# Self-driving tracked load carrier

**Who needs it, and why**
- Contractors on farms and building sites who own their machines and mend them in their own yard.
- Crews lose hours pushing barrows over mud. They want a battery-driven tracked transport platform that follows set outdoor routes by satellite positioning.

**Load**
- Payload 300 kg.
- Room for two 600 x 400 mm crates side by side, loaded by hand from either side, at most 550 mm above the ground.

**Ground and duty**
- Walking pace: at least 1.3 m/s.
- Laden, it climbs, stops and restarts on a 30% slope, mounts a 120 mm kerb and turns on the spot.
- Mean ground pressure at most 25 kPa laden.
- Three hours of work per charge, at a mean draw of 640 W. The supply is 48 V, to suit the fleet's chargers.

**Size**
- At most 1,100 mm wide (gates), 1,650 mm long and 1,050 mm high (van).
- Mass 250 kg.

**Environment and safety**
- Mud, dust and rain: IP54. Air from -10 to 60 °C.
- It knows its heading at a standstill.
- It stops for people ahead, and can be stopped at the machine and from a distance. Stop functions to ISO 13849-1, PL d.

**Upkeep**
- Battery changed without tools in five minutes, with the load in place.
- Running-gear wear parts changed on site with hand tools and standard bearings. The hull stays closed.

**Volume, cost and maker**
- 150 a year, at a making cost of about EUR 12,000 each.
- The maker is a mid-sized machinery firm with machining, fabrication, painting and assembly. It has regular suppliers of castings, forgings, mouldings, extrusions, gears, rubber, hydraulics and electronics.

The designer's answer:

## What the ground asks of the tracks

Laden, the machine weighs 250 + 300 = 550 kg, or 5,396 N. Three cases size the drive and the axles. The sprocket has ten teeth of 60 mm pitch, so its pitch radius is 600 / 2π = 95.5 mm.

- **30% slope:** 1,550 N of weight plus about 410 N of rolling drag (8% assumed) is 980 N per track, or 94 N m per sprocket.
- **Turn on the spot:** with friction of 0.7 and 930 mm of track on the ground, the moment is 0.7 x 5,396 x 0.93 / 4 = 878 N m. Over 800 mm between track centres that is 1,100 N per track; with 216 N of rolling drag it takes 126 N m.
- **Kerb:** the laden machine can balance on two end wheels, 2.7 kN each.

## Layout: what loses at the limits

| Choice | Option | At the brief's limits | Result |
|---|---|---|---|
| Track width | 100 mm | 29 kPa | too high |
| | **150 mm** | 5,396 / (2 x 0.15 x 0.93) = 19 kPa | taken |
| | 200 mm | 1,090 mm wide | 10 mm left at a gate, and heavier |
| Reduction from 3,000 rpm | 30:1 / 25:1 | 1.0 / 1.2 m/s | too slow |
| | **20:1** | 1.5 m/s | taken |
| Gear motors | in line, across the hull | two 238 mm motors leave 59 mm per reducer in 594 mm | no room |
| | **right-angle, motors lengthwise** | 344 mm stays free between them | taken |
| Ground wheels | all sprung at 15 N/mm | payload sinks it 2,943 / (12 x 15) = 16 mm | uses half the travel |
| | **rigid ends, sprung middle** | ride height stays | taken |
| Battery access | through the top | under the load | fails the brief |
| | **rear hatch** | load stays | taken |

The hatch takes the rear, so the drive goes to the front. The electrics sit between the motors and behind them. The bed lies above, the cabinet hangs behind it, and a bolted bumper stands ahead.

## Torque: short bursts over continuous rating

Each 1,500 W servo gives 4.8 N m. Through 20:1 at about 90% that is 86 N m continuous, and 240 N m peak. The reducer is rated at 260 N m. The slope and the turn therefore lie above the continuous rating and well below the peak. I accept that for turns and climbs. At the true mass, 8% more when laden, a climb takes 94 x 1.08 = 101 N m and 2 x 980 x 1.08 x 1.5 = 3.2 kW at the tracks, so a mean draw of 640 W leaves it a fifth of the time. With another fifth for braking on the way down, the motors' effective torque over a charge is 101 x √0.4 = 64 N m at 1.5 m/s. Slower climbs last longer and raise it; the slowest allowed must be worked out. The longest single climb is to be tested in 60 °C air.

The motor brakes hold 8 x 20 = 160 N m per side, against 74 x 1.08 = 80 N m on the slope.

Peak track pull is 240 / 0.0955 = 2.5 kN. It stays out of the reducer: a 35 mm shaft runs in two 6007 bearings in their own housing. The outer one sees 2.5 x 100 / 63 = 4.0 kN, against a static rating of about 10 kN.

## Wheels, axles and springs

All 18 wheels share one hub and one disc, so the owner stocks one kind of each; six wheels differ only in their inboard bearing and the ring behind it. Eight middle wheels have an arm each, two arms to a pivot. They rise 30 mm and drop 11 mm. A short coil squeezed by 15.5 mm at 30 N/mm gives 15.5 x 30 x 66 / 93 = 330 N at its wheel. One long coil per side works the two outer arms against each other. Together the eight carry 2,640 N, about the empty weight, and the four end wheels take most of the payload.

Track pull bends round the end wheels and the idler:

- **Idler:** 2 x 2.5 kN x cos 32° = 4.2 kN at 67 mm from the shoulder, on 25 mm diameter: 183 MPa.
- **End axle on a kerb:** 5.3 kN from track pull and weight, at the same 67 mm: 232 MPa.

Tempered 42CrMo4 of this size yields at about 750 MPa. Fatigue at the fillets and in the welds behind them is still to be worked out. These six axles have a 25 mm inboard seat with a 2 mm fillet; the other end keeps the common 20 mm bearing.

An M10 screw tensions each track. A straight key reaches it from behind, with the guard plate on.

## Getting wheel loads into a thin hull

The hull's sides are 3 mm sheet, too thin to take the wheels' bending alone. Each 8 mm track frame therefore bolts to blind bosses in two rows 138 mm apart, backed by upright ribs or the hull's rear corner. One further boss, at the idler's clamp, stands on the side sheet alone. The bosses keep the hull tight, and a bent track frame can be changed without cutting the hull.

## Bed and sky view

The bed is 720 mm wide between its drop sides and 960 mm long between its posts; the two crates need 600 x 800 mm. Each side drops after two latches are drawn. Hoops at both ends carry antennas 1,120 mm apart, which give heading at a standstill.

## Pieces, materials and processes

The cost aim settles two things. The 36 wheel discs per machine make 5,400 a year, enough to pay for a mould. The structure is laser-cut plate and stock tube, which needs no casting patterns.

| Pieces | Material | Process, and what it asks |
|---|---|---|
| Hull, bumper, cabinet | S235, 1.5 to 4 mm, bumper feet 8 mm | laser, fold, weld, paint; inside bend radius equals thickness |
| Square tubes of rack, drop sides, hull and bumper | S235, 20 or 30 mm square, 2 mm wall | saw, mitre, weld |
| Track frames, arms, levers | S355, 8 to 12 mm | laser, weld; flat parts with spigot holes |
| End, idler and arm axles, pivots | 42CrMo4 | turned; preheated for welding |
| Spring posts, carrier axles | S355 | turned, welded |
| Wheel discs | PA6-GF30 | moulded; 1° draft, 4.2 mm main wall |
| Wheel hubs, bearing housings | 6061-T6 | turned, anodised |
| Sprocket / its hub | 450 HB wear steel / C45 | laser / turned, broached |
| Rails under the bed | 6063-T6 | stock profile, sawn, drilled |
| Top cover, equipment plates | 5052-H32 | laser |

Bought in: tracks, gear motors, dampers, bearings, battery, drives, safety devices, navigation units, locks and hinges.

## Leads and stopping

Battery current runs in 25 mm² cable through a 150 A fuse and a contactor. Antenna leads run inside the hoops. The cabinet door's leads hang in a loop, so it opens fully. Most plugs on the controller board differ in series or number of ways. The contactor and the two brakes share one kind, as do the two service sockets, so these leads need labels.

Three stop buttons, the radio stop and the brake release open both channels of the safety relay. Two of the buttons are at the rear; with these alone, someone ahead would have to walk round the machine to stop it. The third therefore stands in a case of its own on the front cross plate, 675 mm above the ground, as it is too deep for the hoop's tube. Its lead plugs in under the case, so that the rack can be lifted off, and enters the hull through a gland in the sloped front. A front scanner and a rubber safety edge have their own inputs. Any stop cuts the drives and drops the brakes, unless the hand release holds them off. On a slope the machine could then run away, so the release springs back when let go. Towing takes a hand on a 4 m cord from it, held clear of the machine's path, with the hatch tied up off the ground. The cord is supplied with the handle.

## Building and mending it

1. Weld and coat the hull, track frames, rack and cabinet.
2. Bolt on the frames; lower in the gear motors; fit bearing housings, sprockets, arms and wheels.
3. Lever on the tracks, then fit the guard plates.
4. Fit bumper and electrics, close the hull, and add rack, cabinet and battery.

A guard plate comes off with three screws and four split pins. The sprocket ring is held by five M8 screws. For the battery, the owner turns one lock, undoes two thumb screws and draws the pack out to the rear; its contacts mate blind.

## Check against the brief

| Target | Verdict |
|---|---|
| 300 kg payload | to be tested |
| Two crates, side loading | met: 720 x 960 mm |
| Loading height 550 mm | met: bed at 498 mm, 515 mm over a dropped side |
| 1.3 m/s | met: 1.5 m/s at rated motor speed |
| 30% slope | torque is enough, 101 of 240 N m; that is above the 86 N m continuous rating, but the effective torque over a charge is 64 N m at 1.5 m/s; the longest climb is to be tested in 60 °C air; the scanner's field must be drawn in at the slope's foot, or it stops the machine there |
| Turn on the spot | torque is enough for short turns, 126 x 1.08 = 136 of 240 N m; the ribs beside the motors are to be tested |
| 120 mm kerb | to be tested; hull clears 158 mm, scanner 172 mm |
| 25 kPa | met: 19 x 1.08 = 21 kPa at the true mass |
| 3 h, 48 V | 48 V met, but the buyer must confirm that the fleet's chargers fit the 25 A socket and can stop at 90%; 3 h not shown: charging stops at 90%, so 40 Ah would give only 0.9 x 48 x 40 / 640 = 2.7 h; the 60 Ah pack gives 0.9 x 0.8 x 48 x 60 / 640 = 3.2 h once age or frost takes a fifth, but 2.6 h if each does. That would call for 70 Ah, so the supplier must state both losses. Scaled from 18 kg at 40 Ah, the 60 Ah pack weighs about 18 x 60 / 40 = 27 kg; the supplier must confirm that it fits the case, and the hours are to be tested at -10 °C |
| Width, length, height | met: 990, 1,465 (charging plug in) and 952 mm |
| 250 kg | **missed**: part estimates add up to 292 kg |
| IP54, -10 to 60 °C | to be tested; first, suppliers must confirm that battery, motors and drives stand the hull's heat in 60 °C air |
| Heading at standstill | two antennas; to be tested, as is following a route, whose software isn't in the model yet |
| Stops for people ahead; PL d | estimated 0.6 m down a 30% slope, inside a 1 m field; to be tested. Relay and scanner are PL d; the whole chain needs validation |
| Stop at machine and from a distance | at the machine met, three buttons; radio receiver fitted, its hand transmitter still to be chosen and the range tested |
| Battery in five minutes | no tools; the pack, at 27 kg, is a lift for two; time to be tested |
| Running-gear repairs on site | hand tools, standard bearings, hull closed; to be tried |
| 150 a year | processes chosen for it |
| EUR 12,000 | not costed, so suppliers' quotes must be summed before release; moulded discs, catalogue tracks and laser-cut weldments serve it |

Weak spots that remain:

- The extra 42 kg raise laden loads by 8%. Will the buyer take this mass, or pay to have it taken out of the steelwork?
- The ribs beside the motors narrow to 7 mm. I estimate 180 MPa there in a hard turn, against 235 MPa yield, still to be tested.
- With a full battery, a laden 30% descent is held to about 0.2 m/s, because the braking resistor sheds only 200 W. The brief's 1.3 m/s would take about 200 x 1.3 / 0.2 = 1,300 W; a larger resistor, or the buyer's leave, is still open.
- No scanner looks backwards, so reversing is held to 0.15 m/s. Someone behind could still be crushed, so the relay is set to let a track run backwards only in a turn on the spot, with the other running forwards about as fast, or while a person who sees the rear holds down the remote's hold-to-run key. Each machine is to be tested for this before delivery. The edge's stopping distance is to be tested. In a turn on the spot the tail swings unguarded; a speed limit or side guards must be settled before release.
- At the foot of a 30% slope the scanner's level beam, 189 mm up, meets the ground after 0.19 / 0.3 = 0.63 m, inside its 1 m field, and stops the machine. How far to draw the field in there, and at what speed, must be worked out.

design.py (build123d, millimetres) builds the pieces and their assembly, and ends with product, the parts list, where each made piece names the folder of its shop programs. Its other words: bodies: what moves as one, the first standing still; joins: how the copies of a body hold; joints: a tree, each at 0 in the pose drawn; stops: copies that meet at the end of a range; loops: pins that close a linkage; couples: gears, screws, belts and cables; rolls: how it runs on the floor; springs: their two ends; cables: drawn only; order: each copy with the way it comes from, and how far; show: about six seconds of the product at work; along: threaded on before the wire is fixed; carries: the load of its use; yearly: how many are made in a year; spec: the ratings, loads, sizes and flows of such a product; drives: what moves each axis; tools: tool points with their payload; tolerances: datums, sizes and fits that matter, by piece. Part 1 of 5:

FILE: design.py
"""Tracked carrier: welded hull, two sprung rubber-track units, tube rack with drop sides, control cabinet.

x points to the right, y forward, z up. Sizes along x are those of the right side; the left side mirrors them.
"""

import contextlib
import math

from build123d import *


# Hull
HULL_X, HULL_REAR, HULL_BOTTOM, HULL_TOP = 300, -578, 158, 427
WALL, SHEET, COVER_T = 3, 2, 3
FLOOR_Z, BROW_Y = 168, 515
NOSE_Y, NOSE_Z = 605, 200  # the nose's face and its lower edge lie behind the tracks' lugs
HULL_IN, REAR_IN = HULL_X - WALL, HULL_REAR + WALL
NOSE = [(NOSE_Y, NOSE_Z), (NOSE_Y, HULL_TOP - (NOSE_Y - BROW_Y)), (BROW_Y, HULL_TOP)]
DECK_Z, DECK_RIM, DECK_FRONT = HULL_TOP - COVER_T - SHEET, 25, BROW_Y + 2.1  # ledge under the cover
COVER_SCREWS = [(x, y) for x in (-169, 0, 169) for y in (HULL_REAR + 15, BROW_Y - 13)] + [(x, y) for x in (-285, 285) for y in range(-490, 500, 160)]
VENT, DECK_SOCKET, DECK_BEHIND, DECK_PLUG_L = (-90, -500), (150, -525), 23, 20  # in the cover, under the rack
FILTERS = {"Intake": (122, 122, 38), "Exhaust": (170, 66, 6)}  # cut-out and depth of the filter fan under the bed's port, and of the exhaust filter on the brow
FILTER_RIM, FILTER_SCREW, FILTER_DAM, MAT_T, HOOD_EAVES, HOOD_H, FAN_SOCKET = 17, 9, 16, 10, (34, 6), 34, -52
HATCH_X, HATCH_TOP, HATCH_GAP, JAMB = 236, 357, 2, 10
HATCH_LOCK_Z, HATCH_FLOOR_Y = 318, -569
JAMB_Y, JAMB_LAP, HATCH_FOAM, HATCH_SEAL, HATCH_RIB_Z = REAR_IN + SHEET, 14, 4.2, 5, 282
HATCH_LOCK_L = JAMB_Y + WALL - HULL_REAR
HATCH_KNUCKLE, HATCH_SCREW_X, HATCH_SCREW_Y = 5, (-160, 0, 160), -545  # piano hinge under the floor
RIB, TRAY_RIB_Y, PLATE_RIB_Y, RESISTOR_Y = 20, (-500, -300), (-170, 278), 365  # floor ribs under battery, equipment plate and resistor
RIB_TOP, SILL_Y = FLOOR_Z + SHEET + RIB, JAMB_Y + RIB / 2
MEMBER, MEMBER_Y, BOSS_D, BOSS_L, BOSS_THREAD = 30, (-440, 238, 440), 22, 33, 20  # cross members under the rails
BOSS_RING, BOSS_RECESS = (13, 2), (17.5, 1.5)  # O-ring under the cover, squeezed by a quarter
SIDE_RIB_T, SIDE_RIB_DEEP, SIDE_RIB_LAP, RIB_GROMMET_X, RIB_GROMMET_Z = 4, 42, 70, 277, (360, 380)  # upright ribs, which carry the track frames' moments to floor and cross members
MOTOR_RIB_Y = [y - (MEMBER + SIDE_RIB_T) / 2 for y in MEMBER_Y[1:]]
SIDE_RIB_Y = [-y for y in MOTOR_RIB_Y]
BUMPER_Y, BUMPER_Z, BUMPER_L, BUMPER_H, BUMPER_ARM_X = 758, 255, 750, 60, 200
SONAR_X, SONAR_Z, SONAR_LEAD_Y, NOSE_LEAD = 245, 265, 705, 2.3
EDGE, EDGE_Z, EDGE_SCREW_X = (30, 25), 239, (-360, -270, -90, 90, 270, 360)  # the safety edge stands 26 proud of the sonars
BUMPER_FOOT, BUMPER_BOLT = (48, 108, 8), 42
BUMPER_BOLTS = [(s * BUMPER_ARM_X, BUMPER_Z + e * BUMPER_BOLT) for s in (-1, 1) for e in (-1, 1)]
BUMPER_ARM_Y = (NOSE_Y + BUMPER_FOOT[2], BUMPER_Y - SHEET)
SCANNER, SCANNER_HEAD, SCANNER_Y, SCANNER_BRIDGE = (80, 80, 64), (76, 34), 680, (64, 16)  # it hangs behind the beam and looks out under it, 190 over the ground
SCANNER_SCREWS = [(a * 30, b * 15) for a in (-1, 1) for b in (-1, 1)]
RESISTOR, RESISTOR_LIFT, RESISTOR_LEAD_X = (280, 70, 56), 10, 40  # in the hull, in the air on its way to the exhaust
PANEL_Z, PANEL_D = 400, 22  # the rear strip; 22 mm panel devices to IEC 60947-5-1
STUB_X, SOCKET_X, POWER_X, STOP_X, GAUGE_X, OUTLET_X, CHARGE_X = -255, (-200, -125), -55, 10, 106, 192, 250
GAUGE_CUT, OUTLET_CUT, OUTLET_Z, OUTLET_SCREW, CHARGE_SCREW = (50, 26), (22, 12), 405, 15, 11.5
CHARGE_HOLE, FLANGE_GASKET, FLANGE_GAP = 19, 1, 0.8  # rubber under the flanges of gauge and sockets, free and squeezed

# Track and wheels
TRACK_X, TRACK_W, LINKS, LINK = 400, 150, 48, 60
BAND, CORD, LUG, GUIDE = 12, 6, 16, 20
WHEEL_R, DISC_W, WHEEL_W, RIM, DISC_WALL, WEB_Z = 67.5, 28, 128, 12.5, 4.2, 12
WINDOW_R, WINDOW_D, DRAFT, DISC_RIB, RIM_RIBS, BACK_RIBS = 41, 24, 1, 3, 18, 6
HUB_D, HUB_L, HUB_BORE, HUB_WAIST, DISC_BOSS = 48, 134, 39, 51, 26.8
DISC_GROOVE = (47, 1.6)  # for an SW 48 snap ring: diameter and width
DISC_END = (HUB_L - WHEEL_W) / 2 + DISC_W - DISC_BOSS  # from the hub's end to the disc
WHEEL_BEARING, AXLE_D, SHOULDER_D, SPIGOT_D = (20, 42, 12), 19.98, 25, 16  # 6004 bearings on a g6 axle
END_FOOT = (36, 25)  # the collar by which end axles and idler axles are welded on
STOUT_BEARING, STOUT_D, STOUT_FILLET, STOUT_SPIGOT_D = (25, 42, 9), 24.98, 2, 24  # where the track's pull passes round a wheel, its inboard bearing is a 6905 on a thicker seat
CLIP_PLAY, CLIP_GROOVE = 0.2, (19, 1.3)  # DIN 471: diameter and width
ROAD_Z, TOP_Z = LUG + BAND + WHEEL_R, 284.5
WHEEL_PITCH, CARRIER_Y, IDLER_Y = 186, 245, -557
END_Y = 2.5 * WHEEL_PITCH
TEETH, SPROCKET_Y, SPROCKET_T, TOOTH_H = 10, 508, 15, 14
ROOT_R = round(TEETH * LINK / math.tau, 1) - CORD
SPROCKET_Z = TOP_Z + WHEEL_R - ROOT_R
AXLE_END, SHAFT_END, SPLIT_PIN_X, SPLIT_PIN_D = 485, 495, 481, 4

# Track frame and suspension
FRAME_T, FRAME_TOP, FRAME_WAIST = 8, 348, 215
FRAME_X = HULL_X + FRAME_T
BOLT_ROWS, CORNER_Y = (194, 332), REAR_IN + BOSS_D / 2  # two rows, each bolt on an upright rib or in the hull's rear corner
CLAMP_BOLTS = [(-474, TOP_Z), (SIDE_RIB_Y[1], BOLT_ROWS[1])]  # they also hold the idler's slider
CORNER_BOLTS = [(CORNER_Y, RIB_TOP + BOSS_D / 2), (CORNER_Y, BOLT_ROWS[1])]  # the lower one's boss lies on the sill
FRAME_BOLTS = CORNER_BOLTS + [(y, z) for y in (*SIDE_RIB_Y, *MOTOR_RIB_Y) for z in BOLT_ROWS if (y, z) not in CLAMP_BOLTS]
FRAME_BOSS_L, FRAME_BOSS_THREAD = 28, 17
FRAME_WINDOWS = [(-384, 260, 44, 50), (-294, 241, 52, 72), (-198, 248, 42, 48), (198, 248, 42, 48), (287, 234, 66, 58), (384, 256, 44, 56)]  # centre, length and height
PLATE_X, PLATE_T, PLATE_TOP, PLATE_DIP, PLATE_BOTTOM = 473, 2, 311, 233, 60
PLATE_PLAY, PLATE_WASHER, SCREW_FLANGE = (24, 9), (21, 34, 3), (13.6, 1.2)  # holes for shafts and screws: the plate is a guard, and takes 2 and 1.5 of weld pull
STANDOFFS, STANDOFF_D, STANDOFF_SPIGOT, STANDOFF_THREAD = [(0, 197), (327, 281), (-479, 191)], 16, 12, 14
PLATE_HOLES = [(547, 196), (385, 108), (-385, 108), (135, 163), (-135, 163), (-408, 297), (-423, 297), (-438, 297)]
LEG_RIB, LEG_RIB_T, LEG_RIB_LEAN = (110, END_FOOT[1] - 2), 12, 8  # from each end axle up the frame's leg
SHELF_L, SHELF_T, SHELF_NECK = 250, 1.5, (90, 30)  # under the long coil; its neck leaves a way to the buffers' screws
# Each middle wheel has its own arm, and two arms share a pivot. The outer arms of a side work against each other through the long coil; each inner arm has a short one.
# As drawn, each of these wheels carries 330 N at 15 N/mm, and can rise 30 and drop 11.
PIVOT_Z, PIVOT_END_D = 164, 20
PIVOT_D, PIVOT_FOOT_D, PIVOT_SPIGOT_D, PIVOT_GROOVE = 25, 36, 30, (23.9, 1.3)  # groove for a DIN 471 clip
INNER_TUBE_X, PIVOT_TUBE_D, PIVOT_TUBE_L, NIPPLE_AT, NIPPLE_D = 318, 36, 64, 40, 6
BUSH_D, BUSH_L, BUSH_FLANGE, BUSH_SEAL, THRUST_T, END_PLAY = 30, 18, 4.5, (28.4, 2.5), 2, 0.2  # the flange's recess takes a 25 x 2 O-ring
PIVOT_SHOULDER_X, MIDDLE_WASHER_X = INNER_TUBE_X - BUSH_FLANGE - END_PLAY, INNER_TUBE_X + PIVOT_TUBE_L + BUSH_FLANGE + END_PLAY
OUTER_TUBE_X = MIDDLE_WASHER_X + THRUST_T + END_PLAY + BUSH_FLANGE
THRUST_X = OUTER_TUBE_X + PIVOT_TUBE_L + BUSH_FLANGE + END_PLAY
ARM_X, ARM_T, ARM_HALF, ARM_HUB, ARM_SPIGOT_D, SWING = 331, 12, 22, 27, 20, (-7, 17)  # outer face, thickness, half width, radius round the tube; droop and lift
ARM_L, ARM_SLOPE = math.hypot(WHEEL_PITCH / 2, PIVOT_Z - ROAD_Z), math.degrees(math.atan2(PIVOT_Z - ROAD_Z, WHEEL_PITCH / 2))
BRIDGE, BRIDGE_D, BRIDGE_BOSS = (48.5, 10), 25, 21.5  # the bar that joins an outer arm to its lever, past the inner arm's tube
WELD_STUB, AXLE_STUB = 4, 6  # a bridge stands out of its lever, and a wheel axle behind its arm, for a fillet weld
BRIDGE_PLUG = 3  # a bridge ends so far inside its arm, as it swings past a frame bolt: a plug weld there, dressed flush, and a fillet in front
PEG_D = 25  # under the pivot, where both arms end their droop
PEG_Z = PIVOT_Z - (ARM_HALF + PEG_D / 2) / math.cos(math.radians(ARM_SLOPE - SWING[0]))
BUFFER, BUFFER_X, BUFFER_SCREW, BUFFER_LAND, BUFFER_SEAT = (50, 22, 25), 321, 15, 100, (66, 25, 6)
BUFFER_SQUEEZE = 5  # at full lift, so that the buffer takes the load before a damper bottoms or an axle meets the outer plate
LEVER_T, LEVER_HALF, OUTER_EYE, INNER_EYE, SHORT_UNIT_X = 10, 13, (-22, 91), (-2, 66), 390  # each eye lies so far outward of the pivot, and above it
EYE_PIN_D, EYE_D, EYE_W, EYE_GROOVE, EYE_COLLAR, EYE_SPIGOT_D, POST_D = 10, 20, 16, (8, 1.1), (16, 2), 12, 22  # groove for a DIN 6799 clip
EYE_Y, EYE_REACH = WHEEL_PITCH + OUTER_EYE[0], EYE_COLLAR[1] + END_PLAY + EYE_W / 2
EYE_SEAT, POST_L = EYE_W + 2 * END_PLAY, SHORT_UNIT_X - EYE_W / 2 - END_PLAY - FRAME_X
BRIDGE_X = ARM_X - ARM_T + BRIDGE_PLUG
BRIDGE_L = TRACK_X + EYE_REACH + LEVER_T + WELD_STUB - BRIDGE_X
SPRING_WIRE, SEAT_T, SEAT_SPIGOT = 6, 5, 7
# Coil-over units. Coil: outside, active turns, fitted and free length. Damper: diameter and length of its body, rod, stroke, sag as drawn; length between the eyes as drawn; from the rod's eye to the coil
LONG_UNIT = {"coil": 58, "turns": 12, "fitted": 160, "free": 203, "body": (32, 175), "rod": 12, "stroke": 76, "sag": 23, "eyes": 2 * EYE_Y, "seat": 29}  # 7.8 N/mm
SHORT_UNIT = {"coil": 44, "turns": 8, "fitted": 100, "free": 115.5, "body": (26, 92), "rod": 10, "stroke": 30, "sag": 9, "eyes": 156, "seat": 26}  # 30 N/mm
SPRING_POST = (WHEEL_PITCH + INNER_EYE[0] + SHORT_UNIT["eyes"], PIVOT_Z + INNER_EYE[1])
SLIDER_T, SLIDER_LOW, SLIDER_FRONT, SLIDER_TIP, SLIDE = 16, TOP_Z - 34, -435, -393, (-12, 32)
SLIDER_X = FRAME_X + SLIDER_T
TENSION_X, TENSION_Z, TENSION_PITCH, LUG_T, NUT_Y, NUT_T = 319, 236, 1.5, 12, -538, 15  # a straight key reaches the screw from behind, between hull and track

# Drive
REDUCER, REDUCER_L, MOTOR_X, MOTOR_FACE_Y, RATIO = 120, 125, 232, 358, 20
REDUCER_PILOT, REDUCER_RECESS, REDUCER_SCREWS = (86, 2.5), (50, 10), 2  # the recess clears the shaft's circlip
MOTOR, MOTOR_L, MOTOR_PILOT, MOTOR_CIRCLE, MOTOR_SHAFT = 110, 238, 95, 130, 19  # 110 mm servo flange
MOTOR_CHAMFER, RELEASE_CAM = 31, (190, 64)  # the cam that lifts the brake by hand: behind the flange, and over the axis
HOUSING_X, HOUSING_L, HOUSING_D, FLANGE_D, FLANGE_T, HOUSING_CIRCLE = 293, 85, 78, 132, 10, 106
DRIVE_BEARING, OUTER_BEARING_X, SEAL = (35, 62, 14), 356, (42, 62, 7)  # 6007 bearings; DIN 3760 seal
SHAFT_X, SHAFT_TAIL_D, SHAFT_STEP_X = 205, 30, 287.5
HUB_X, SPROCKET_HUB_L, HUB_FLANGE_D, HUB_SPIGOT_D, SPROCKET_CIRCLE, SPROCKET_SCREWS = TRACK_X - SPROCKET_T / 2 - FLANGE_T, 65, 104, 60, 82, 5
TAIL_KEY, TAIL_KEY_X, HUB_KEY, HUB_KEY_X = (8, 7, 70, 4), 246, (10, 8, 56, 5), 414.5  # DIN 6885: width, height, length, depth in the shaft
HUB_KEYWAY, SHAFT_THREAD, SHAFT_GROOVE, SHAFT_GROOVE_X = 3.3, 24, (33, 1.6), HOUSING_X - 1.7
SLEEVE_D, SLEEVE_L = 42, OUTER_BEARING_X - HOUSING_X - DRIVE_BEARING[2]

# Rack
RAIL, RAIL_X, RAIL_L = 40, 200, 980
BED_FLOOR_T, BED_PORT, BED_PORT_Y, DRAINS = 1, (300, 140), -270, [(350, 470), (350, 330), (250, -30), (350, -330), (350, -470)]
MIDDLE_DRAIN = (250, 30)  # so that every bay between the slats runs dry; it lies behind the middle slat
RACK_WASHER_D, CLIP_X, CLIP_Y = 50, 300, (400, 140, -140, -400)
FAN_AT = (45, BED_PORT_Y)  # its hood and mat lift out through the port
TUBE, TUBE_WALL, TUBE_R = 30, 2, 3
BED_X, BED_Y, SLAT_PITCH, SLATS = 390, 510, 178, 5
BED_Z = HULL_TOP + RAIL + BED_FLOOR_T
BED_TOP = BED_Z + TUBE
HOOP_TOP, HOOP_CORNER = 890, 85
MITRE = TUBE / 2 * math.tan(math.radians(22.5))
POST_X, POST_Y, POST_TOP, BAR_Z, BAR_X = BED_X - TUBE / 2, BED_Y - TUBE / 2, HOOP_TOP - HOOP_CORNER - MITRE, HOOP_TOP - TUBE / 2, BED_X - HOOP_CORNER - MITRE
CROSS_Z, CROSS_H, CROSS_DEEP = 675, 100, 22
CROSS_CLIP_X, CROSS_CLIP_Z = (70, 240), CROSS_Z + CROSS_H / 2 - SHEET  # under the upper flange
DUCT_Z, DUCT_X, DUCT_Y, DUCT_D, ENTRY_X = 713, BED_X - 10.5, BED_Y - 21.5, 12, 60  # cable holes in posts, bed rails and cross plates
SIDE_TUBE, SIDE_Y, SIDE_TOP, SIDE_GAP, UPRIGHT_Y = 30, 477, 635, 3, 180
SIDE_Z = BED_TOP + SIDE_GAP
HANDLE_D, HANDLE_WALL, HANDLE_R, HANDLE_H = 20, 2, 45, 106
HINGE_Y, HINGE_L, HINGE_LEAF, HINGE_KNUCKLE, HINGE_HOLES, HINGE_ROW = 255, 70, 28, 10, (-24, 0, 24), 15
HINGE_Z = BED_TOP + SIDE_GAP / 2
LATCH_Z, LATCH_H, LATCH_THROW = 618, 10, 12
LATCH_SCREW_Z = (570, 594, LATCH_Z - 9.5, LATCH_Z + 9.5)
ANTENNA_D, ANTENNA_OUT, BRACKET_W, BRACKET_L, BRACKET_SCREW_X, COAX_X = 160, 50, 96, 73, 28, 30
BRACKET_HOLES = [(s * 36, 35) for s in (-1, 1)]
COAX_HOLE, COAX_FACE, COAX_Z = 17, 10, BAR_Z - 2  # the hole passes a TNC plug
COAX_WAY = Vector(-COAX_X, 16 - ANTENNA_OUT).normalized()
MODULE, MODULE_X, MODULE_Y, MODULE_SCREW_X = (180, 55, 72), -52, 533, 60
MODULE_ENTRY_Z = DUCT_Z - 4
FRONT_STOP, FRONT_STOP_X, FRONT_STOP_PLUG, FRONT_GLAND_X = (68, 68, 54), 225, (14, 30, 25), 150  # cased button on the front cross plate; its plug's diameter, length and distance from the plate; its lead's gland beside the exhaust filter
FRONT_STOP_SCREWS = [(a * 24, b * 24) for a in (-1, 1) for b in (-1, 1)]

# Cabinet
CABINET_W, CABINET_H, CABINET_DEEP, CABINET_Z, CABINET_T, DOOR_DEEP, DOOR_GAP, DOOR_RIM = 450, 254, 100, 598, 1.5, 20, 2, 20
DOOR_Y = -BED_Y - CABINET_DEEP - DOOR_GAP - DOOR_DEEP
CABINET_SCREWS = [(x, z) for x in (-125, 125) for z in (BED_Z + TUBE / 2, CROSS_Z + 15)]
DOOR_BUTTON_X, DOOR_STOP_Z, DOOR_BUTTON_Z, DOOR_LOCK = -142, CABINET_Z + 60, (CABINET_Z, CABINET_Z - 60), (170, 620)
ROOF_PORT, ROOF_PORT_D, ROOF_SCREWS = (187, -553), 40, [(-33, -567), (33, -567)]
DOOR_LOCK_L = DOOR_DEEP + DOOR_GAP + CABINET_T
DOOR_KNUCKLE, DOOR_HINGE_L, DOOR_SCREW_Z = 5, 200, (-80, 0, 80)
WALL_CLIP, DOOR_CLIP = (CABINET_T - CABINET_W / 2, -570, 535), (-190, DOOR_Y + CABINET_T, 610)  # the door's leads hang between them in a loop that lets it open fully
DOOR_LOOP_Z, DOOR_LEAD_Y, DOOR_LEAD_PITCH = 505, -584, 3.1  # the loop's bottom; behind the buttons; side by side in a clip
GLAND, CABINET_VENT, GLAND_HOLE, FLOOR_ENTRIES, ENTRY_Z = (60, -575), (-100, -560), 16.2, [(110, -590), (140, -590)], DUCT_Z - 8
PLUG_WAY = (Vector(*GLAND) - Vector(*DECK_SOCKET)).normalized()
TRAY_PLATE, TRAY_PLATE_Z, TRAY_PLATE_SCREWS = (390, 170), 585, [(x, y) for x in (-183, 183) for y in (-73, 73)]

# Battery and electrics
BATTERY, BATTERY_REAR, EAR_X, EAR_Z, TRAY_WALL, TRAY_LIP = (400, 280, 150), -535, 215, 215, 50, 13
BATTERY_NOSE = (25, 10, 5)  # length of its lead-in, and how far that draws in at the sides, and at top and bottom
DOCK_Y, DOCK_H, DOCK_PIN_Z, POLE_X, GUIDE_X, GUIDE_D = BATTERY_REAR + BATTERY[1] + 18, 40, 22, 25, 58, 14
DOCK_SCREWS = [(s * 86, DOCK_Y + e * 8) for s in (-1, 1) for e in (-1, 1)]
FUSE_Y, FUSE_LOOP_Y, FUSE_PLATE = -500, -548, ((190, HULL_IN), (244, 346))  # beside the battery, in reach through the hatch
RELEASE_AT, RELEASE_PLATE, RELEASE_BEHIND, RELEASE_PULL = (-210, 305), (40, 100), 50, 25  # the brakes' hand release, on the battery's other side; its plate at the handle and at the wall
DECK_PLATE, DECK_PLATE_Y, DECK_PLATE_T, DECK_SCREW_X = (330, 480), 50, 3, 155
GEAR_Z = RIB_TOP + DECK_PLATE_T
BOARD, BOARD_T, BOARD_AT, BOARD_LIFT = (120, 90), 1.6, (95, 5), 10
BOARD_HOLES = [(x * (BOARD[0] / 2 - 5), y * (BOARD[1] / 2 - 5)) for x in (-1, 1) for y in (-1, 1)]
BOARD_PLUGS = {"supply": (-38, -36), "safety": (-18, -36), "radio": (6, -36), "sonar": (34, -36), "left socket": (49, -14), "right socket": (49, 6), "pilot": (49, 18), "fan": (-49, 8),
               "contactor": (-38, 36), "left brake": (-22, 36), "right brake": (-6, 36), "drives": (16, 36), "cabinet": (38, 36)}
# Bought units with a foot at each end: width, length, height, places
HULL_UNITS = {"Servo drive": (100, 140, 42, [(-105, 183), (105, 183)]), "Safety relay": (68, 114, 30, [(0, 170)]),
              "Main contactor": (66, 66, 72, [(-115, 0)]), "Main fuse": (34, 80, 30, [(-115, -105)]), "Negative bar": (26, 100, 24, [(-35, -92)]),
              "Converter": (75, 75, 32, [(110, -105)]), "Radio receiver": (45, 65, 22, [(-15, 22)]), "Outlet fuse": (26, 50, 24, [(-60, 22)])}
BAY_UNITS = {"Fuse block": (34, 70, 22, [(209, 295)]), "Charge diode": (30, 50, 22, [(250, 295)])}
CABINET_UNITS = {"Terminal strip": (26, 110, 20, [(-162, 0)]), "Navigation computer": (120, 110, 45, [(-82, 0)]), "Inertial unit": (40, 60, 22, [(4, 0)]),
                 "RTK receiver": (75, 100, 28, [(68, 0)]), "Modem": (60, 85, 25, [(143, 0)])}
UNITS = {**HULL_UNITS, **BAY_UNITS, **CABINET_UNITS}
FOOT = 7  # from a unit's end to its screw
CLIP_Z, CLIP_EYE = DECK_Z - WALL - MEMBER, 5  # the rear strip's leads hang in clips under the cross member, clear of the battery
PANEL_LEADS = {"aerial": STUB_X, "left socket": SOCKET_X[0], "right socket": SOCKET_X[1], "power": POWER_X, "stop": STOP_X, "gauge": GAUGE_X, "cabinet stop": DECK_SOCKET[0] - 22, "cabinet": DECK_SOCKET[0], "outlet": OUTLET_X, "charge": CHARGE_X}
PANEL_CLIPS = {**PANEL_LEADS, "aerial": SOCKET_X[0] - 22, "charge": OUTLET_X + 22}  # the outermost are drawn in, past the side ribs

# Standard fasteners: head diameter (or across flats) and height by thread size
CAP_HEADS, BUTTON_HEADS = {3: (5.5, 3), 4: (7, 4), 8: (13, 8), 10: (16, 10)}, {3: (5.7, 1.65), 4: (7.6, 2.2), 5: (9.5, 2.75), 6: (10.5, 3.3)}
HEX_HEADS = {5: (8, 3.5), 10: (16, 6.4), 12: (18, 7.5)}
CLEAR = {3: 3.4, 4: 4.5, 5: 5.5, 6: 6.6, 8: 9, 10: 11, 12: 13.5, 16: 16.5, PANEL_D: 22.4}
CLINCH_HOLE, STANDOFF_HOLE, RIVET_HOLE, CABLE_HOLE = {3: 4.2, 4: 5.4, 5: 6.4}, {3: 4.2, 4: 7.1, 5: 7.1}, {4: 6, 5: 7}, 12  # for self-clinching nuts and standoffs, rivet nuts and grommets

X, Y, Z = Vector(1, 0, 0), Vector(0, 1, 0), Vector(0, 0, 1)
BASE = (Align.CENTER, Align.CENTER, Align.MIN)
CUT = Mode.SUBTRACT


# ---------------------------------------------------------------- sketches and features


def outline(points, plane=Plane.XY):
    """A closed sketch through corners (u, v), or (u, v, radius) where they are rounded."""
    corners, ends = [Vector(p[0], p[1]) for p in points], []
    with BuildSketch(plane) as sketch:
        with BuildLine():
            for k, (point, corner) in enumerate(zip(points, corners)):
                back, on = (corners[k - 1] - corner).normalized(), (corners[(k + 1) % len(corners)] - corner).normalized()
                leg = point[2] / math.tan(math.acos(back.dot(on)) / 2) if len(point) > 2 else 0
                ends.append((corner + back * leg, corner + on * leg))
                if leg:
                    TangentArc(*ends[-1], tangent=-back)
            for (_, start), (end, _) in zip(ends, ends[1:] + ends[:1]):
                if (end - start).length > 1e-6:
                    Line(start, end)
        make_face()
    return sketch.sketch


def folded(points, t, plane):
    """The section of a sheet that lies left of the line through points and folds to the left, inside radius t."""
    line = [Vector(*p) for p in points]
    normals = [Z.cross(b - a).normalized() for a, b in zip(line, line[1:])]
    mitres = [normals[0], *((a + b) / (1 + a.dot(b)) for a, b in zip(normals, normals[1:])), normals[-1]]
    skin = lambda depth, r: [(q.X, q.Y, r)[:3 if 0 < k < len(line) - 1 else 2] for k, q in enumerate(p + m * depth for p, m in zip(line, mitres))]
    return outline(skin(0, 2 * t) + skin(t, t)[::-1], plane)


def channel(width, deep, t, plane):
    """The section of a folded channel with its web on v = 0."""
    return folded([(-width / 2, deep), (-width / 2, 0), (width / 2, 0), (width / 2, deep)], t, plane)


def turned(outside, inside=(), start=0, edge=0.5):
    """The half section of a round piece from (diameter, end) steps along z, with its outer edges and mouths chamfered."""
    def run(steps):
        starts = [start] + [end for _, end in steps]
        return [Vector(d / 2, z) for (d, end), begin in zip(steps, starts) for z in (begin, end)]
    corners, points = run(outside) + run(inside or [(0, outside[-1][1])])[::-1], []
    for before, corner, after in zip(corners[-1:] + corners, corners, corners[1:] + corners[:1]):
        a, b = before - corner, after - corner
        broken = edge and corner.X > 0 and b.cross(a).Z > 0 and min(a.length, b.length) > 2.5 * edge
        points += [corner + a.normalized() * edge, corner + b.normalized() * edge] if broken else [corner]
    return outline([(p.X, p.Y) for p in points], Plane.XZ)


def drill(d, depth, way, *points):
    """Round holes from each point along way."""
    with Locations(*[Plane(p, z_dir=way).location for p in points]):
        Cylinder(d / 2, depth, align=BASE, mode=CUT)


def boss(d, height, way, *points):
    """Round bosses from each point along way."""
    with Locations(*[Plane(p, z_dir=way).location for p in points]):
        Cylinder(d / 2, height, align=BASE)


def block(xs, ys, zs, mode=Mode.ADD):
    """A box between three pairs of limits."""
    with Locations((min(xs), min(ys), min(zs))):
        Box(*(abs(b - a) for a, b in (xs, ys, zs)), align=Align.MIN, mode=mode)


def pierce(d, points):
    """Round holes in the sketch."""
    with Locations(*points):
        Circle(d / 2, mode=CUT)


def reflected(corners):
    """The other half of a symmetric outline."""
    return [(-u, *rest) for u, *rest in corners[::-1]]


def span(size, middle=0):
    return middle - size / 2, middle + size / 2


def bolt_circle(diameter, count, first=0):
    return [(diameter / 2 * math.cos(a), diameter / 2 * math.sin(a)) for a in (math.radians(first + k * 360 / count) for k in range(count))]


def square_tube(size, length, start=0, end=0):
    """A square tube along x, length on its centre line, with its ends mitred by these angles about z."""
    with BuildPart() as part:
        with BuildSketch(Plane.YZ):
            RectangleRounded(size, size, TUBE_R)
            RectangleRounded(size - 2 * TUBE_WALL, size - 2 * TUBE_WALL, TUBE_R - TUBE_WALL, mode=CUT)
        extrude(amount=length / 2 + size, both=True)
        split(bisect_by=Plane((-length / 2, 0, 0), z_dir=X.rotate(Axis.Z, -start)), keep=Keep.TOP)
        split(bisect_by=Plane((length / 2, 0, 0), z_dir=X.rotate(Axis.Z, -end)), keep=Keep.BOTTOM)
    return part.part


def round_part(*steps, **more):
    with BuildPart() as part:
        revolve(turned(*steps, **more))
    return part.part


def pan(width, height, deep, t):
    """A sheet with its four edges folded up along z; the corners close to 0.3 and are welded."""
    with BuildPart() as part:
        extrude(channel(width, deep, t, Plane.XZ), height / 2 - 2 * t, both=True)
        extrude(channel(height, deep, t, Plane.YZ), width / 2 - 2 * t, both=True)
        for s in (-1, 1):
            block((s * width / 2, s * (width / 2 - t)), span(height - 2 * t - 0.6), (2 * t + 1.5, deep))
            block(span(width - 2 * t - 0.6), (s * height / 2, s * (height / 2 - t)), (2 * t + 1.5, deep))
    return part.part


# ---------------------------------------------------------------- hull


def round_sprocket(count, first):
    return [(SPROCKET_Y + y, SPROCKET_Z + z) for y, z in bolt_circle(HOUSING_CIRCLE, count, first)]


def filter_seat(name):
    """The face that a filter stands on."""
    return Plane((*FAN_AT, HULL_TOP)) if name == "Intake" else Plane((0, (NOSE_Y + BROW_Y) / 2, (NOSE[1][1] + HULL_TOP) / 2), X, Y + Z)


def filter_screws(name):
    width, length, _ = FILTERS[name]
    return [(a * (width / 2 + FILTER_SCREW), b * (length / 2 + FILTER_SCREW)) for a in (-1, 1) for b in (-1, 1)]


def filter_opening(name, plane):
    with BuildSketch(plane) as sketch:
        RectangleRounded(*FILTERS[name][:2], 4)
        with Locations(*filter_screws(name)):
            Circle(CLINCH_HOLE[4] / 2)
    return sketch.sketch


def make_hull_side():
    with BuildPart() as part:
        with BuildSketch():
            add(outline([(HULL_REAR, HULL_BOTTOM), (NOSE_Y - NOSE_Z + HULL_BOTTOM, HULL_BOTTOM), (*NOSE[0], 4), (*NOSE[1], 4), NOSE[2], (HULL_REAR, HULL_TOP)]))
            pierce(REDUCER_PILOT[0] + 0.3, [(SPROCKET_Y, SPROCKET_Z)])
            pierce(CLEAR[10], FRAME_BOLTS + CLAMP_BOLTS + round_sprocket(4, 45))
            pierce(CLEAR[6], round_sprocket(REDUCER_SCREWS, 90))
        extrude(amount=WALL)
    return part.part


def make_hull_floor():
    """Floor, nose and sloped front in one sheet."""
    with BuildPart() as part:
        extrude(folded([(REAR_IN, FLOOR_Z), (NOSE_Y - NOSE_Z + FLOOR_Z, FLOOR_Z), *NOSE], SHEET, Plane.YZ), HULL_IN, both=True)
        block(span(2 * HATCH_X), (REAR_IN, HATCH_FLOOR_Y), (FLOOR_Z, FLOOR_Z + SHEET), CUT)
        drill(CLINCH_HOLE[5], SHEET, Z, *[(x, HATCH_SCREW_Y, FLOOR_Z) for x in HATCH_SCREW_X])
        drill(CABLE_HOLE, SHEET, -Y, *[(s * BUMPER_ARM_X, NOSE_Y, BUMPER_Z) for s in (-1, 1)])
        drill(GLAND_HOLE, SHEET, -Y, (0, NOSE_Y, BUMPER_Z))
        drill(GLAND_HOLE, SHEET + 2, -filter_seat("Exhaust").z_dir, tuple(filter_seat("Exhaust").from_local_coords((FRONT_GLAND_X, 0, 1))))
        extrude(filter_opening("Exhaust", filter_seat("Exhaust")), -SHEET, mode=CUT)
        drill(CLEAR[10], SHEET, -Y, *[(x, NOSE_Y, z) for x, z in BUMPER_BOLTS])
    return part.part


def make_rear_wall():
    with BuildPart() as part:
        with BuildSketch():
            half = [(HATCH_X, HATCH_TOP), (HATCH_X, HULL_BOTTOM), (HULL_IN, HULL_BOTTOM), (HULL_IN, HULL_TOP)]
            add(outline(half + reflected(half)))
            pierce(CLEAR[PANEL_D], [(x, PANEL_Z) for x in (*SOCKET_X, POWER_X, STOP_X)])
            pierce(8.5, [(STUB_X, PANEL_Z)])
            pierce(CHARGE_HOLE, [(CHARGE_X, PANEL_Z)])
            pierce(3, [(CHARGE_X + a * CHARGE_SCREW, PANEL_Z + b * CHARGE_SCREW) for a in (-1, 1) for b in (-1, 1)])
            pierce(3, [(OUTLET_X + s * OUTLET_SCREW, OUTLET_Z) for s in (-1, 1)])
            with Locations((GAUGE_X, PANEL_Z)):
                Rectangle(*GAUGE_CUT, mode=CUT)
            with Locations((OUTLET_X, OUTLET_Z)):
                RectangleRounded(*OUTLET_CUT, 2, mode=CUT)
        extrude(amount=WALL)
    return part.part


def make_hatch_jamb():  # stands on the sill
    half = [(HATCH_X - JAMB, HATCH_TOP - JAMB, 4), (HATCH_X - JAMB, RIB_TOP), (HATCH_X + JAMB_LAP, RIB_TOP), (HATCH_X + JAMB_LAP, HATCH_TOP + JAMB_LAP)]
    with BuildPart() as part:
        extrude(outline(half + reflected(half)), WALL, dir=Z)
    return part.part


def make_jamb_spacer():  # sets the jamb back from the wall, to give the gasket room
    low = FLOOR_Z + SHEET
    half = [(HATCH_X, HATCH_TOP, 1), (HATCH_X, low), (HATCH_X + JAMB_LAP + 6, low), (HATCH_X + JAMB_LAP + 6, HATCH_TOP + JAMB_LAP + 6)]
    with BuildPart() as part:
        extrude(outline(half + reflected(half)), SHEET, dir=Z)
    return part.part


def make_hatch_rib():  # keeps the hatch flat on its gasket
    return square_tube(RIB, 2 * (HATCH_X - 2 * JAMB))


def make_hatch_gasket():  # soft EPDM sponge (ASTM D1056 2A1, 25 kPa), which the lock's cam squeezes to 3
    with BuildPart() as part:
        with BuildSketch():
            for k, mode in ((1, Mode.ADD), (0, CUT)):
                inset, low = JAMB - 1 - k * HATCH_SEAL, RIB_TOP - TUBE_R - 1 - k * HATCH_SEAL
                with Locations((0, (low + HATCH_TOP - inset) / 2)):
                    RectangleRounded(2 * (HATCH_X - inset), HATCH_TOP - inset - low, 4, mode=mode)
        extrude(amount=HATCH_FOAM)
    return part.part


def make_hatch():
    with BuildPart() as part:
        with BuildSketch():
            x, low, high = HATCH_X - HATCH_GAP, FLOOR_Z - SHEET, HATCH_TOP - HATCH_GAP
            add(outline([(-x, low, 2), (x, low, 2), (x, high, 2), (-x, high, 2)]))
            pierce(CLEAR[PANEL_D], [(0, HATCH_LOCK_Z)])
        extrude(amount=SHEET)
    return part.part


def deck(inset, front):
    return outline([(inset - HULL_IN, REAR_IN + inset), (HULL_IN - inset, REAR_IN + inset), (HULL_IN - inset, front), (inset - HULL_IN, front)])


def make_deck_frame():
    with BuildPart() as part:
        with BuildSketch():
            add(deck(0, DECK_FRONT))
            add(deck(DECK_RIM, BROW_Y - DECK_RIM), mode=CUT)
            pierce(STANDOFF_HOLE[5], COVER_SCREWS)
        extrude(amount=WALL)
    return part.part


def make_cover_gasket():  # 3 mm foam, which the cover squeezes to 2 as it seats on the standoffs
    with BuildPart() as part:
        with BuildSketch():
            add(deck(1, BROW_Y - 3))
            add(deck(DECK_RIM, BROW_Y - DECK_RIM), mode=CUT)
            pierce(8, COVER_SCREWS)
        extrude(amount=3)
    return part.part


def make_top_cover():
    with BuildPart() as part:
        with BuildSketch():
            add(deck(0.7, BROW_Y - 2.5))
            pierce(CLEAR[5] + 0.3, COVER_SCREWS)
            pierce(10, [(s * RAIL_X, y) for s in (-1, 1) for y in MEMBER_Y])
            pierce(CLEAR[PANEL_D], [DECK_SOCKET])
            pierce(GLAND_HOLE, [VENT])
        extrude(amount=COVER_T)
        extrude(filter_opening("Intake", Plane((*FAN_AT, 0))), COVER_T, mode=CUT)
    return part.part


def make_floor_rib():
    with BuildPart() as part:
        add(square_tube(RIB, 2 * HULL_IN))
        drill(RIVET_HOLE[5], TUBE_WALL, -Z, *[(s * DECK_SCREW_X, 0, RIB / 2) for s in (-1, 1)])
    return part.part


def make_cross_member():
    with BuildPart() as part:
        add(square_tube(MEMBER, 2 * HULL_IN))
        drill(BOSS_D + 0.2, TUBE_WALL, -Z, *[(s * RAIL_X, 0, MEMBER / 2) for s in (-1, 1)])
    return part.part


def upright_rib(waist=(), holes=()):
    """It stands on the floor against the hull's side, and is notched for a boss of each row; its head laps a cross member or meets the deck frame."""
    low, high, edge = FLOOR_Z + SHEET, DECK_Z - WALL, HULL_IN - SIDE_RIB_DEEP
    head = [(edge, high - MEMBER - 25, 20), (HULL_IN - SIDE_RIB_LAP, high - MEMBER, 4), (HULL_IN - SIDE_RIB_LAP, high)]
    with BuildPart() as part:
        with BuildSketch():
            add(outline([(HULL_IN, high), (HULL_IN, low), (HULL_IN - SIDE_RIB_LAP, low), (edge, BOLT_ROWS[0], 20), *waist, *head]))
            with Locations(*[(HULL_IN, z) for z in BOLT_ROWS]):
                Rectangle(2 * FRAME_BOSS_L + 0.2, BOSS_D + 0.2, mode=CUT)
            if holes:
                pierce(CABLE_HOLE, holes)
        extrude(amount=SIDE_RIB_T)
    return part.part


def make_side_rib():
    return upright_rib(holes=[(RIB_GROMMET_X, z) for z in RIB_GROMMET_Z])


def make_motor_rib():  # drawn in to pass the gear motor
    neck, flat = MOTOR_X + MOTOR / 2 + 3, MOTOR / 2 - MOTOR_CHAMFER + 2
    slope = neck - HULL_IN + SIDE_RIB_DEEP
    return upright_rib([(neck - slope, SPROCKET_Z - flat - slope), (neck, SPROCKET_Z - flat, 8), (neck, SPROCKET_Z + flat, 8), (neck - slope, SPROCKET_Z + flat + slope, 8)])


def tapped(d, depth, core, top):
    """A blind thread down the axis from z = top, with its core hole."""
    drill(d, depth, -Z, (0, 0, top))
    drill(core, depth + d / 2 + 1, -Z, (0, 0, top))


def make_rack_boss():
    with BuildPart() as part:
        revolve(turned([(BOSS_D, BOSS_L)]))
        drill(*BOSS_RECESS, -Z, (0, 0, BOSS_L))
        tapped(8, BOSS_THREAD, 6.8, BOSS_L)
    return part.part


def make_frame_boss():  # blind, so that the hull stays tight
    with BuildPart() as part:
        revolve(turned([(BOSS_D, FRAME_BOSS_L)]))
        tapped(10, FRAME_BOSS_THREAD, 8.5, FRAME_BOSS_L)
    return part.part


def make_battery_tray():  # its lips hold the battery's foot down, and its floor runs out over the sill
    half, front = BATTERY[0] / 2 + 1 + SHEET, DOCK_Y + 20 - BATTERY_REAR
    side = [(half, 0), (half, TRAY_WALL), (half - TRAY_LIP, TRAY_WALL)]
    with BuildPart() as part:
        extrude(folded(reflected(side) + side, SHEET, Plane.XZ.offset(-2 * SHEET)), front - 2 * SHEET, dir=Y)
        block(span(2 * (half - 2 * SHEET - 1)), (JAMB_Y + WALL - BATTERY_REAR, 2 * SHEET), (0, SHEET))
        tab = [(half - SHEET, 2 * SHEET + 1), (half - SHEET, 0), (EAR_X + 11, 0)]
        ear = extrude(folded(tab, SHEET, Plane.XY.offset(10)), TRAY_WALL - 20, dir=Z)
        mirror(ear, Plane.YZ)
        with BuildSketch(), Locations((0, BATTERY[1] / 2 - 10)), GridLocations(110, 0, 3, 1):
            SlotOverall(170, 80, rotation=90)
        extrude(amount=SHEET, mode=CUT)
        drill(CLINCH_HOLE[5], SHEET, Y, *[(s * EAR_X, 0, EAR_Z - RIB_TOP) for s in (-1, 1)])
        drill(CLINCH_HOLE[5], SHEET, Z, *[(x, y - BATTERY_REAR, 0) for x, y in DOCK_SCREWS])
    return part.part


def make_bumper_foot():  # spreads a knock to the folds of the nose
    with BuildPart() as part:
        with BuildSketch():
            RectangleRounded(*BUMPER_FOOT[:2], 5)
            pierce(MEMBER - 2 * TUBE_R, [(0, 0)])
            pierce(CLEAR[10], [(0, -BUMPER_BOLT), (0, BUMPER_BOLT)])
        extrude(amount=BUMPER_FOOT[2])
    return part.part


def make_bumper_arm():
    middle = sum(BUMPER_ARM_Y) / 2
    with BuildPart() as part:
        add(square_tube(MEMBER, BUMPER_ARM_Y[1] - BUMPER_ARM_Y[0]))
        drill(CABLE_HOLE, TUBE_WALL, -Y, (SONAR_LEAD_Y - middle, MEMBER / 2, 0))
    return part.part


def make_bumper_beam():
    with BuildPart() as part:
        extrude(channel(BUMPER_H, 30, SHEET, Plane.YZ), BUMPER_L / 2, both=True)
        drill(CLEAR[PANEL_D], SHEET, Z, *[(s * SONAR_X, SONAR_Z - BUMPER_Z, 0) for s in (-1, 1)])
        drill(CABLE_HOLE, SHEET, Z, *[(s * SONAR_X, EDGE_Z + 1 - BUMPER_Z, 0) for s in (-1, 1)])
        drill(CLEAR[5], SHEET, Z, *[(x, EDGE_Z - BUMPER_Z, 0) for x in EDGE_SCREW_X])
    return part.part


def make_scanner_bridge():
    with BuildPart() as part:
        extrude(channel(*SCANNER_BRIDGE, SHEET, Plane.YZ), BUMPER_ARM_X - 5, both=True)
        drill(CLEAR[5], SHEET, Z, *SCANNER_SCREWS)
    return part.part


def unit_screws(units):
    return [(x, y + s * (length / 2 + FOOT)) for _, length, _, spots in units.values() for x, y in spots for s in (-1, 1)]


def make_equipment_plate():
    with BuildPart() as part:
        with BuildSketch():
            with Locations((0, DECK_PLATE_Y)):
                RectangleRounded(*DECK_PLATE, 8)
            pierce(6.5, [(s * DECK_SCREW_X, y) for s in (-1, 1) for y in PLATE_RIB_Y])
            pierce(CLINCH_HOLE[4], unit_screws(HULL_UNITS))
            pierce(STANDOFF_HOLE[3], [(BOARD_AT[0] + x, BOARD_AT[1] + y) for x, y in BOARD_HOLES])
        extrude(amount=DECK_PLATE_T)
    return part.part


def make_fuse_plate():
    (inner, wall), (low, high) = FUSE_PLATE
    with BuildPart() as part:
        with BuildSketch():
            add(outline([(inner, low, 4), (wall, low), (wall, high), (inner, high, 4)]))
            pierce(CLINCH_HOLE[4], unit_screws(BAY_UNITS))
        extrude(amount=SHEET)
    return part.part


def make_release_plate():
    (x, z), (tip, root) = RELEASE_AT, RELEASE_PLATE
    with BuildPart() as part:
        with BuildSketch():
            add(outline([(-HULL_IN, z - root / 2), (x + tip / 2, z - tip / 2, 10), (x + tip / 2, z + tip / 2, 10), (-HULL_IN, z + root / 2)]))
            pierce(CLEAR[PANEL_D], [RELEASE_AT])
        extrude(amount=WALL)
    return part.part


def make_controller_board():
    with BuildPart() as part:
        with BuildSketch():
            RectangleRounded(*BOARD, 3)
            pierce(3.2, BOARD_HOLES)
        extrude(amount=BOARD_T)
    return part.part

# ---------------------------------------------------------------- track frame and suspension


def make_track_frame():
    both = lambda y, z: [(-y, z), (y, z)]
    with BuildPart() as part:
        with BuildSketch():
            lower = [(122, 160, 30), (164, 96, 20), (208, 96, 20), (250, 160, 30), (385, 160, 30), (443, 72, 20), (487, 72, 20)]
            upper = [(400, FRAME_TOP, 14), (375, 297, 20), (280, 297, 20), (250, FRAME_TOP, 14), (200, FRAME_TOP, 14), (135, FRAME_WAIST, 40)]
            add(outline([(HULL_REAR, FRAME_TOP, 10), (HULL_REAR, 180, 10), (-535, 165, 20), *reflected(lower), *lower, (580, 235, 60), (580, 332, 66), (490, 332, 40), (442, FRAME_TOP, 14), *upper, *reflected(upper)]))
            for y, z, w, h in FRAME_WINDOWS:
                with Locations((y, z)):
                    RectangleRounded(w, h, 14, mode=CUT)
            pierce(HOUSING_D + 0.5, [(SPROCKET_Y, SPROCKET_Z)])
            pierce(CLEAR[10], FRAME_BOLTS + CLAMP_BOLTS + round_sprocket(4, 45))
            pierce(12, round_sprocket(REDUCER_SCREWS, 90))
            pierce(SPIGOT_D + 0.2, both(CARRIER_Y, TOP_Z) + both(*SPRING_POST) + both(WHEEL_PITCH, PEG_Z))
            pierce(STOUT_SPIGOT_D + 0.2, both(END_Y, ROAD_Z))
            pierce(PIVOT_SPIGOT_D + 0.2, both(WHEEL_PITCH, PIVOT_Z))
            pierce(STANDOFF_SPIGOT + 0.2, STANDOFFS)
        extrude(amount=FRAME_T)
    return part.part


def make_spring_shelf():
    neck, deep = SHELF_NECK
    half = [(neck / 2, 0), (neck / 2, deep, 8), (SHELF_L / 2, deep, 5), (SHELF_L / 2, PLATE_X - FRAME_X - 3, 5)]
    with BuildPart() as part:
        extrude(outline(half + reflected(half)), SHELF_T, dir=Z)
    return part.part


def make_leg_rib():
    length, height = LEG_RIB
    with BuildPart() as part:
        extrude(outline([(0, 0), (length, 0), (length, height / 2, 4), (length - 30, height, 20), (0, height)]), LEG_RIB_T, dir=Z)
    return part.part


def make_buffer_seat():
    length, wide, t = BUFFER_SEAT
    with BuildPart() as part:
        with BuildSketch():
            foot = FRAME_X - BUFFER_X
            add(outline([(-length / 2, foot), (length / 2, foot), (length / 2, foot + wide, 6), (-length / 2, foot + wide, 6)]))
            pierce(CLEAR[6], [(-BUFFER_SCREW, 0), (BUFFER_SCREW, 0)])
        extrude(amount=t)
    return part.part


def make_outer_plate():
    arch = [(110, 141, 200), (WHEEL_PITCH, 119, 60), (250, 137, 100), (318, 141, 22), (328, PLATE_BOTTOM, 45)]
    dip = [(CARRIER_Y + 18, PLATE_TOP, 5), (CARRIER_Y + 14, TOP_Z - 9, 10), (CARRIER_Y - 10, TOP_Z - 14, 10), (150, PLATE_DIP, 10)]
    front = [(492, PLATE_BOTTOM, 30), (585, 232, 60), (585, PLATE_TOP, 58)]
    rear = [(-450, PLATE_TOP, 14), (-457, 263, 16), (-546, 263, 20), (-492, PLATE_BOTTOM, 28)]
    with BuildPart() as part:
        with BuildSketch():
            add(outline([(0, 157, 400), *arch, *front, *dip, *reflected(dip), *rear, *reflected(arch)]))
            pierce(PLATE_PLAY[0], [(s * y, z) for s in (-1, 1) for y, z in ((END_Y, ROAD_Z), (WHEEL_PITCH, PIVOT_Z))])
            pierce(PLATE_PLAY[1], STANDOFFS)
            pierce(7.5, PLATE_HOLES)
        extrude(amount=PLATE_T)
    return part.part


def axle(seat, spigot, end, stout=False):
    """A wheel's axle on a plate whose face is at x = seat: spigot (diameter, length), shoulder, bearing seats, circlip groove (DIN 471), centre hole."""
    inner, outer = TRACK_X - HUB_L / 2 - seat, TRACK_X + HUB_L / 2 - seat
    root = [(END_FOOT[0], inner), (STOUT_D, outer - WHEEL_BEARING[2] - 3)] if stout else [(SHOULDER_D, inner)]
    with BuildPart() as part:
        revolve(turned([(spigot[0], 0), *root, (AXLE_D, outer + CLIP_PLAY), (CLIP_GROOVE[0], outer + CLIP_PLAY + CLIP_GROOVE[1]), (AXLE_D, end - seat)], start=-spigot[1]))
        if stout:
            fillet(part.edges().filter_by(GeomType.CIRCLE).filter_by_position(Axis.Z, inner - 0.1, inner + 0.1).sort_by(SortBy.RADIUS)[0], STOUT_FILLET)
        centre_hole(end - seat)
    return part.part


def centre_hole(top):
    with Locations((0, 0, top - 6)):
        Cone(0, 6 * math.tan(math.radians(30)), 6, align=BASE, mode=CUT)


def make_wheel_axle():
    return axle(ARM_X, (ARM_SPIGOT_D, ARM_T + AXLE_STUB), AXLE_END)


def make_idler_axle():
    return axle(SLIDER_X, (STOUT_SPIGOT_D, SLIDER_T - 3), AXLE_END, True)


def make_fillet_ring():  # bridges the axle's fillet, for the 6905's inner ring to stand on
    bore, width = STOUT_BEARING[0] / 2 + 0.05, WHEEL_BEARING[2] - STOUT_BEARING[2]
    with BuildPart() as part:
        revolve(outline([(bore + STOUT_FILLET, 0), (bore + 4, 0), (bore + 4, width / 2), (bore + 2.5, width), (bore, width), (bore, STOUT_FILLET)], Plane.XZ))
    return part.part


def make_carrier_axle():
    return axle(FRAME_X, (SPIGOT_D, FRAME_T - 1), AXLE_END)


def make_end_axle():
    with BuildPart() as part:
        add(axle(FRAME_X, (STOUT_SPIGOT_D, FRAME_T - 3), SHAFT_END, True))
        drill(SPLIT_PIN_D, AXLE_D + 2, -Y, (0, AXLE_D / 2 + 1, SPLIT_PIN_X - FRAME_X))
    return part.part


def make_pivot_shaft():
    """Spigot, foot, journal for two arms, circlip groove (DIN 471), and the end that passes through the outer plate."""
    d, groove = PIVOT_D - 0.1, THRUST_X + THRUST_T
    steps = [(PIVOT_SPIGOT_D, FRAME_X), (PIVOT_FOOT_D, PIVOT_SHOULDER_X), (d, groove), (PIVOT_GROOVE[0], groove + PIVOT_GROOVE[1]), (d, PLATE_X - 2), (AXLE_D, SHAFT_END)]
    with BuildPart() as part:
        revolve(turned([(size, x - FRAME_X) for size, x in steps], start=3 - FRAME_T))
        centre_hole(SHAFT_END - FRAME_X)
        drill(SPLIT_PIN_D, AXLE_D + 2, -Y, (0, AXLE_D / 2 + 1, SPLIT_PIN_X - FRAME_X))
    return part.part


def make_rebound_peg():
    return round_part([(SPIGOT_D, 0), (PEG_D, ARM_X - FRAME_X)], start=1 - FRAME_T)


def make_plate_standoff():
    with BuildPart() as part:
        revolve(turned([(STANDOFF_SPIGOT, 0), (STANDOFF_D, PLATE_X - FRAME_X)], start=1 - FRAME_T))
        tapped(6, STANDOFF_THREAD, 5, PLATE_X - FRAME_X)
    return part.part


def make_inner_arm():
    """The pivot is the origin, and the axle lies along x."""
    with BuildPart() as part:
        with BuildSketch():
            with Locations((ARM_L / 2, 0)):
                SlotCenterToCenter(ARM_L, 2 * ARM_HALF)
            Circle(ARM_HUB)
            pierce(PIVOT_TUBE_D + 0.2, [(0, 0)])
            pierce(ARM_SPIGOT_D + 0.2, [(ARM_L, 0)])
        extrude(amount=ARM_T)
    return part.part


def make_outer_arm():
    """Drawn like the inner arm; it stops short of that one's hub and hangs on the bridge, with a gusset that ends before the buffer."""
    bridge, root, tip = Vector(BRIDGE).rotate(Axis.Z, ARM_SLOPE), ARM_HUB + 1.5, ARM_L + ARM_HALF
    toe = Vector(BUFFER_LAND - BUFFER[0] / 2 - 5, ARM_HALF)
    heel = bridge + (toe - bridge).normalized().rotate(Axis.Z, math.degrees(math.acos(BRIDGE_BOSS / (toe - bridge).length))) * BRIDGE_BOSS
    with BuildPart() as part:
        with BuildSketch():
            add(outline([(root, -ARM_HALF, 3), (tip, -ARM_HALF, ARM_HALF - 1), (tip, ARM_HALF, ARM_HALF - 1), (toe.X, toe.Y, 8), (heel.X, heel.Y), (root, bridge.Y)]))
            with Locations(bridge):
                Circle(BRIDGE_BOSS)
            pierce(BRIDGE_D + 0.2, [bridge])
            pierce(ARM_SPIGOT_D + 0.2, [(ARM_L, 0)])
        extrude(amount=ARM_T)
    return part.part


def make_arm_bridge():
    return round_part([(BRIDGE_D, BRIDGE_L)], edge=0)


def make_pivot_tube():  # the room between its bushes is packed with grease
    with BuildPart() as part:
        revolve(turned([(PIVOT_TUBE_D, PIVOT_TUBE_L)], [(BUSH_D, PIVOT_TUBE_L)]))
        drill(NIPPLE_D, PIVOT_TUBE_D / 2, X, (0, 0, NIPPLE_AT))
    return part.part


def make_pivot_bush():  # pressed in with 0.06; the shaft's 0.1 of play allows for the bore closing
    return round_part([(PIVOT_TUBE_D - 1, 0), (BUSH_D + 0.06, BUSH_L)], [(BUSH_SEAL[0], BUSH_SEAL[1] - BUSH_FLANGE), (PIVOT_D, BUSH_L)], start=-BUSH_FLANGE, edge=0.3)


def lever(eye, bridge=None):
    """It is welded round the pivot's tube; x runs outward from the pivot and y upward."""
    with BuildPart() as part:
        with BuildSketch():
            Circle(ARM_HUB)
            SlotCenterPoint(Vector(eye) / 2, eye, 2 * LEVER_HALF)
            if bridge:
                SlotCenterPoint(Vector(bridge) / 2, bridge, 2 * BRIDGE_BOSS)
                pierce(BRIDGE_D + 0.2, [bridge])
            pierce(PIVOT_TUBE_D + 0.2, [(0, 0)])
            pierce(EYE_SPIGOT_D + 0.2, [eye])
        extrude(amount=LEVER_T)
    return part.part


def make_spring_lever():  # of an outer arm
    return lever(OUTER_EYE, BRIDGE)


def make_inner_lever():
    return lever(INNER_EYE)


def coil(unit):
    return round_part([(unit["coil"], unit["fitted"])], [(unit["coil"] - 2 * SPRING_WIRE, unit["fitted"])], edge=0)


def make_bogie_spring():
    return coil(LONG_UNIT)


def make_arm_spring():
    return coil(SHORT_UNIT)


def eye_seat(shoulder):
    """The steps of a pin for a damper's eye and its clip, beyond a shoulder."""
    d, groove = EYE_PIN_D - 0.08, shoulder + EYE_SEAT
    return [(d, groove), (EYE_GROOVE[0], groove + EYE_GROOVE[1]), (d, groove + 4)]


def make_eye_pin():
    return round_part([(EYE_SPIGOT_D, 0), EYE_COLLAR, *eye_seat(EYE_COLLAR[1])], start=2 - LEVER_T)


def make_spring_post():  # its spigot ends inside the frame for a plug weld, and its foot takes a fillet
    return round_part([(SPIGOT_D, 0), (POST_D, POST_L), *eye_seat(POST_L)], start=3 - FRAME_T)


def make_idler_slider():
    finger, top, back = CLAMP_BOLTS[1][1] - 26, CLAMP_BOLTS[1][1] + 18, TOP_Z + 28
    with BuildPart() as part:
        with BuildSketch():
            add(outline([(IDLER_Y - 26, back, 26), (IDLER_Y - 26, SLIDER_LOW, 26), (SLIDER_FRONT, SLIDER_LOW, 20), (SLIDER_FRONT, finger - 20, 8), (SLIDER_TIP, finger, 10),
                         (SLIDER_TIP, top, 10), (SLIDER_FRONT - 40, top, 20), (IDLER_Y + 45, back, 20)]))
            pierce(STOUT_SPIGOT_D + 0.2, [(IDLER_Y, TOP_Z)])
            with Locations(*[(y - sum(SLIDE) / 2, z) for y, z in CLAMP_BOLTS]):
                SlotOverall(SLIDE[1] - SLIDE[0] + 10.4, CLEAR[10] + 0.5, mode=CUT)
        extrude(amount=SLIDER_T)
    return part.part


def screw_block(corners, hole, thickness):
    """A block with a hole for the tension screw; x runs outward and y upward."""
    with BuildPart() as part:
        with BuildSketch():
            add(outline(corners))
            pierce(hole, [(0, 0)])
        extrude(amount=thickness)
    return part.part


def make_slider_nut():  # hangs under the slider
    top = SLIDER_LOW - TENSION_Z
    return screw_block([(-10, top), (-10, -top, 4), (10, -top, 4), (10, top)], 10, NUT_T)
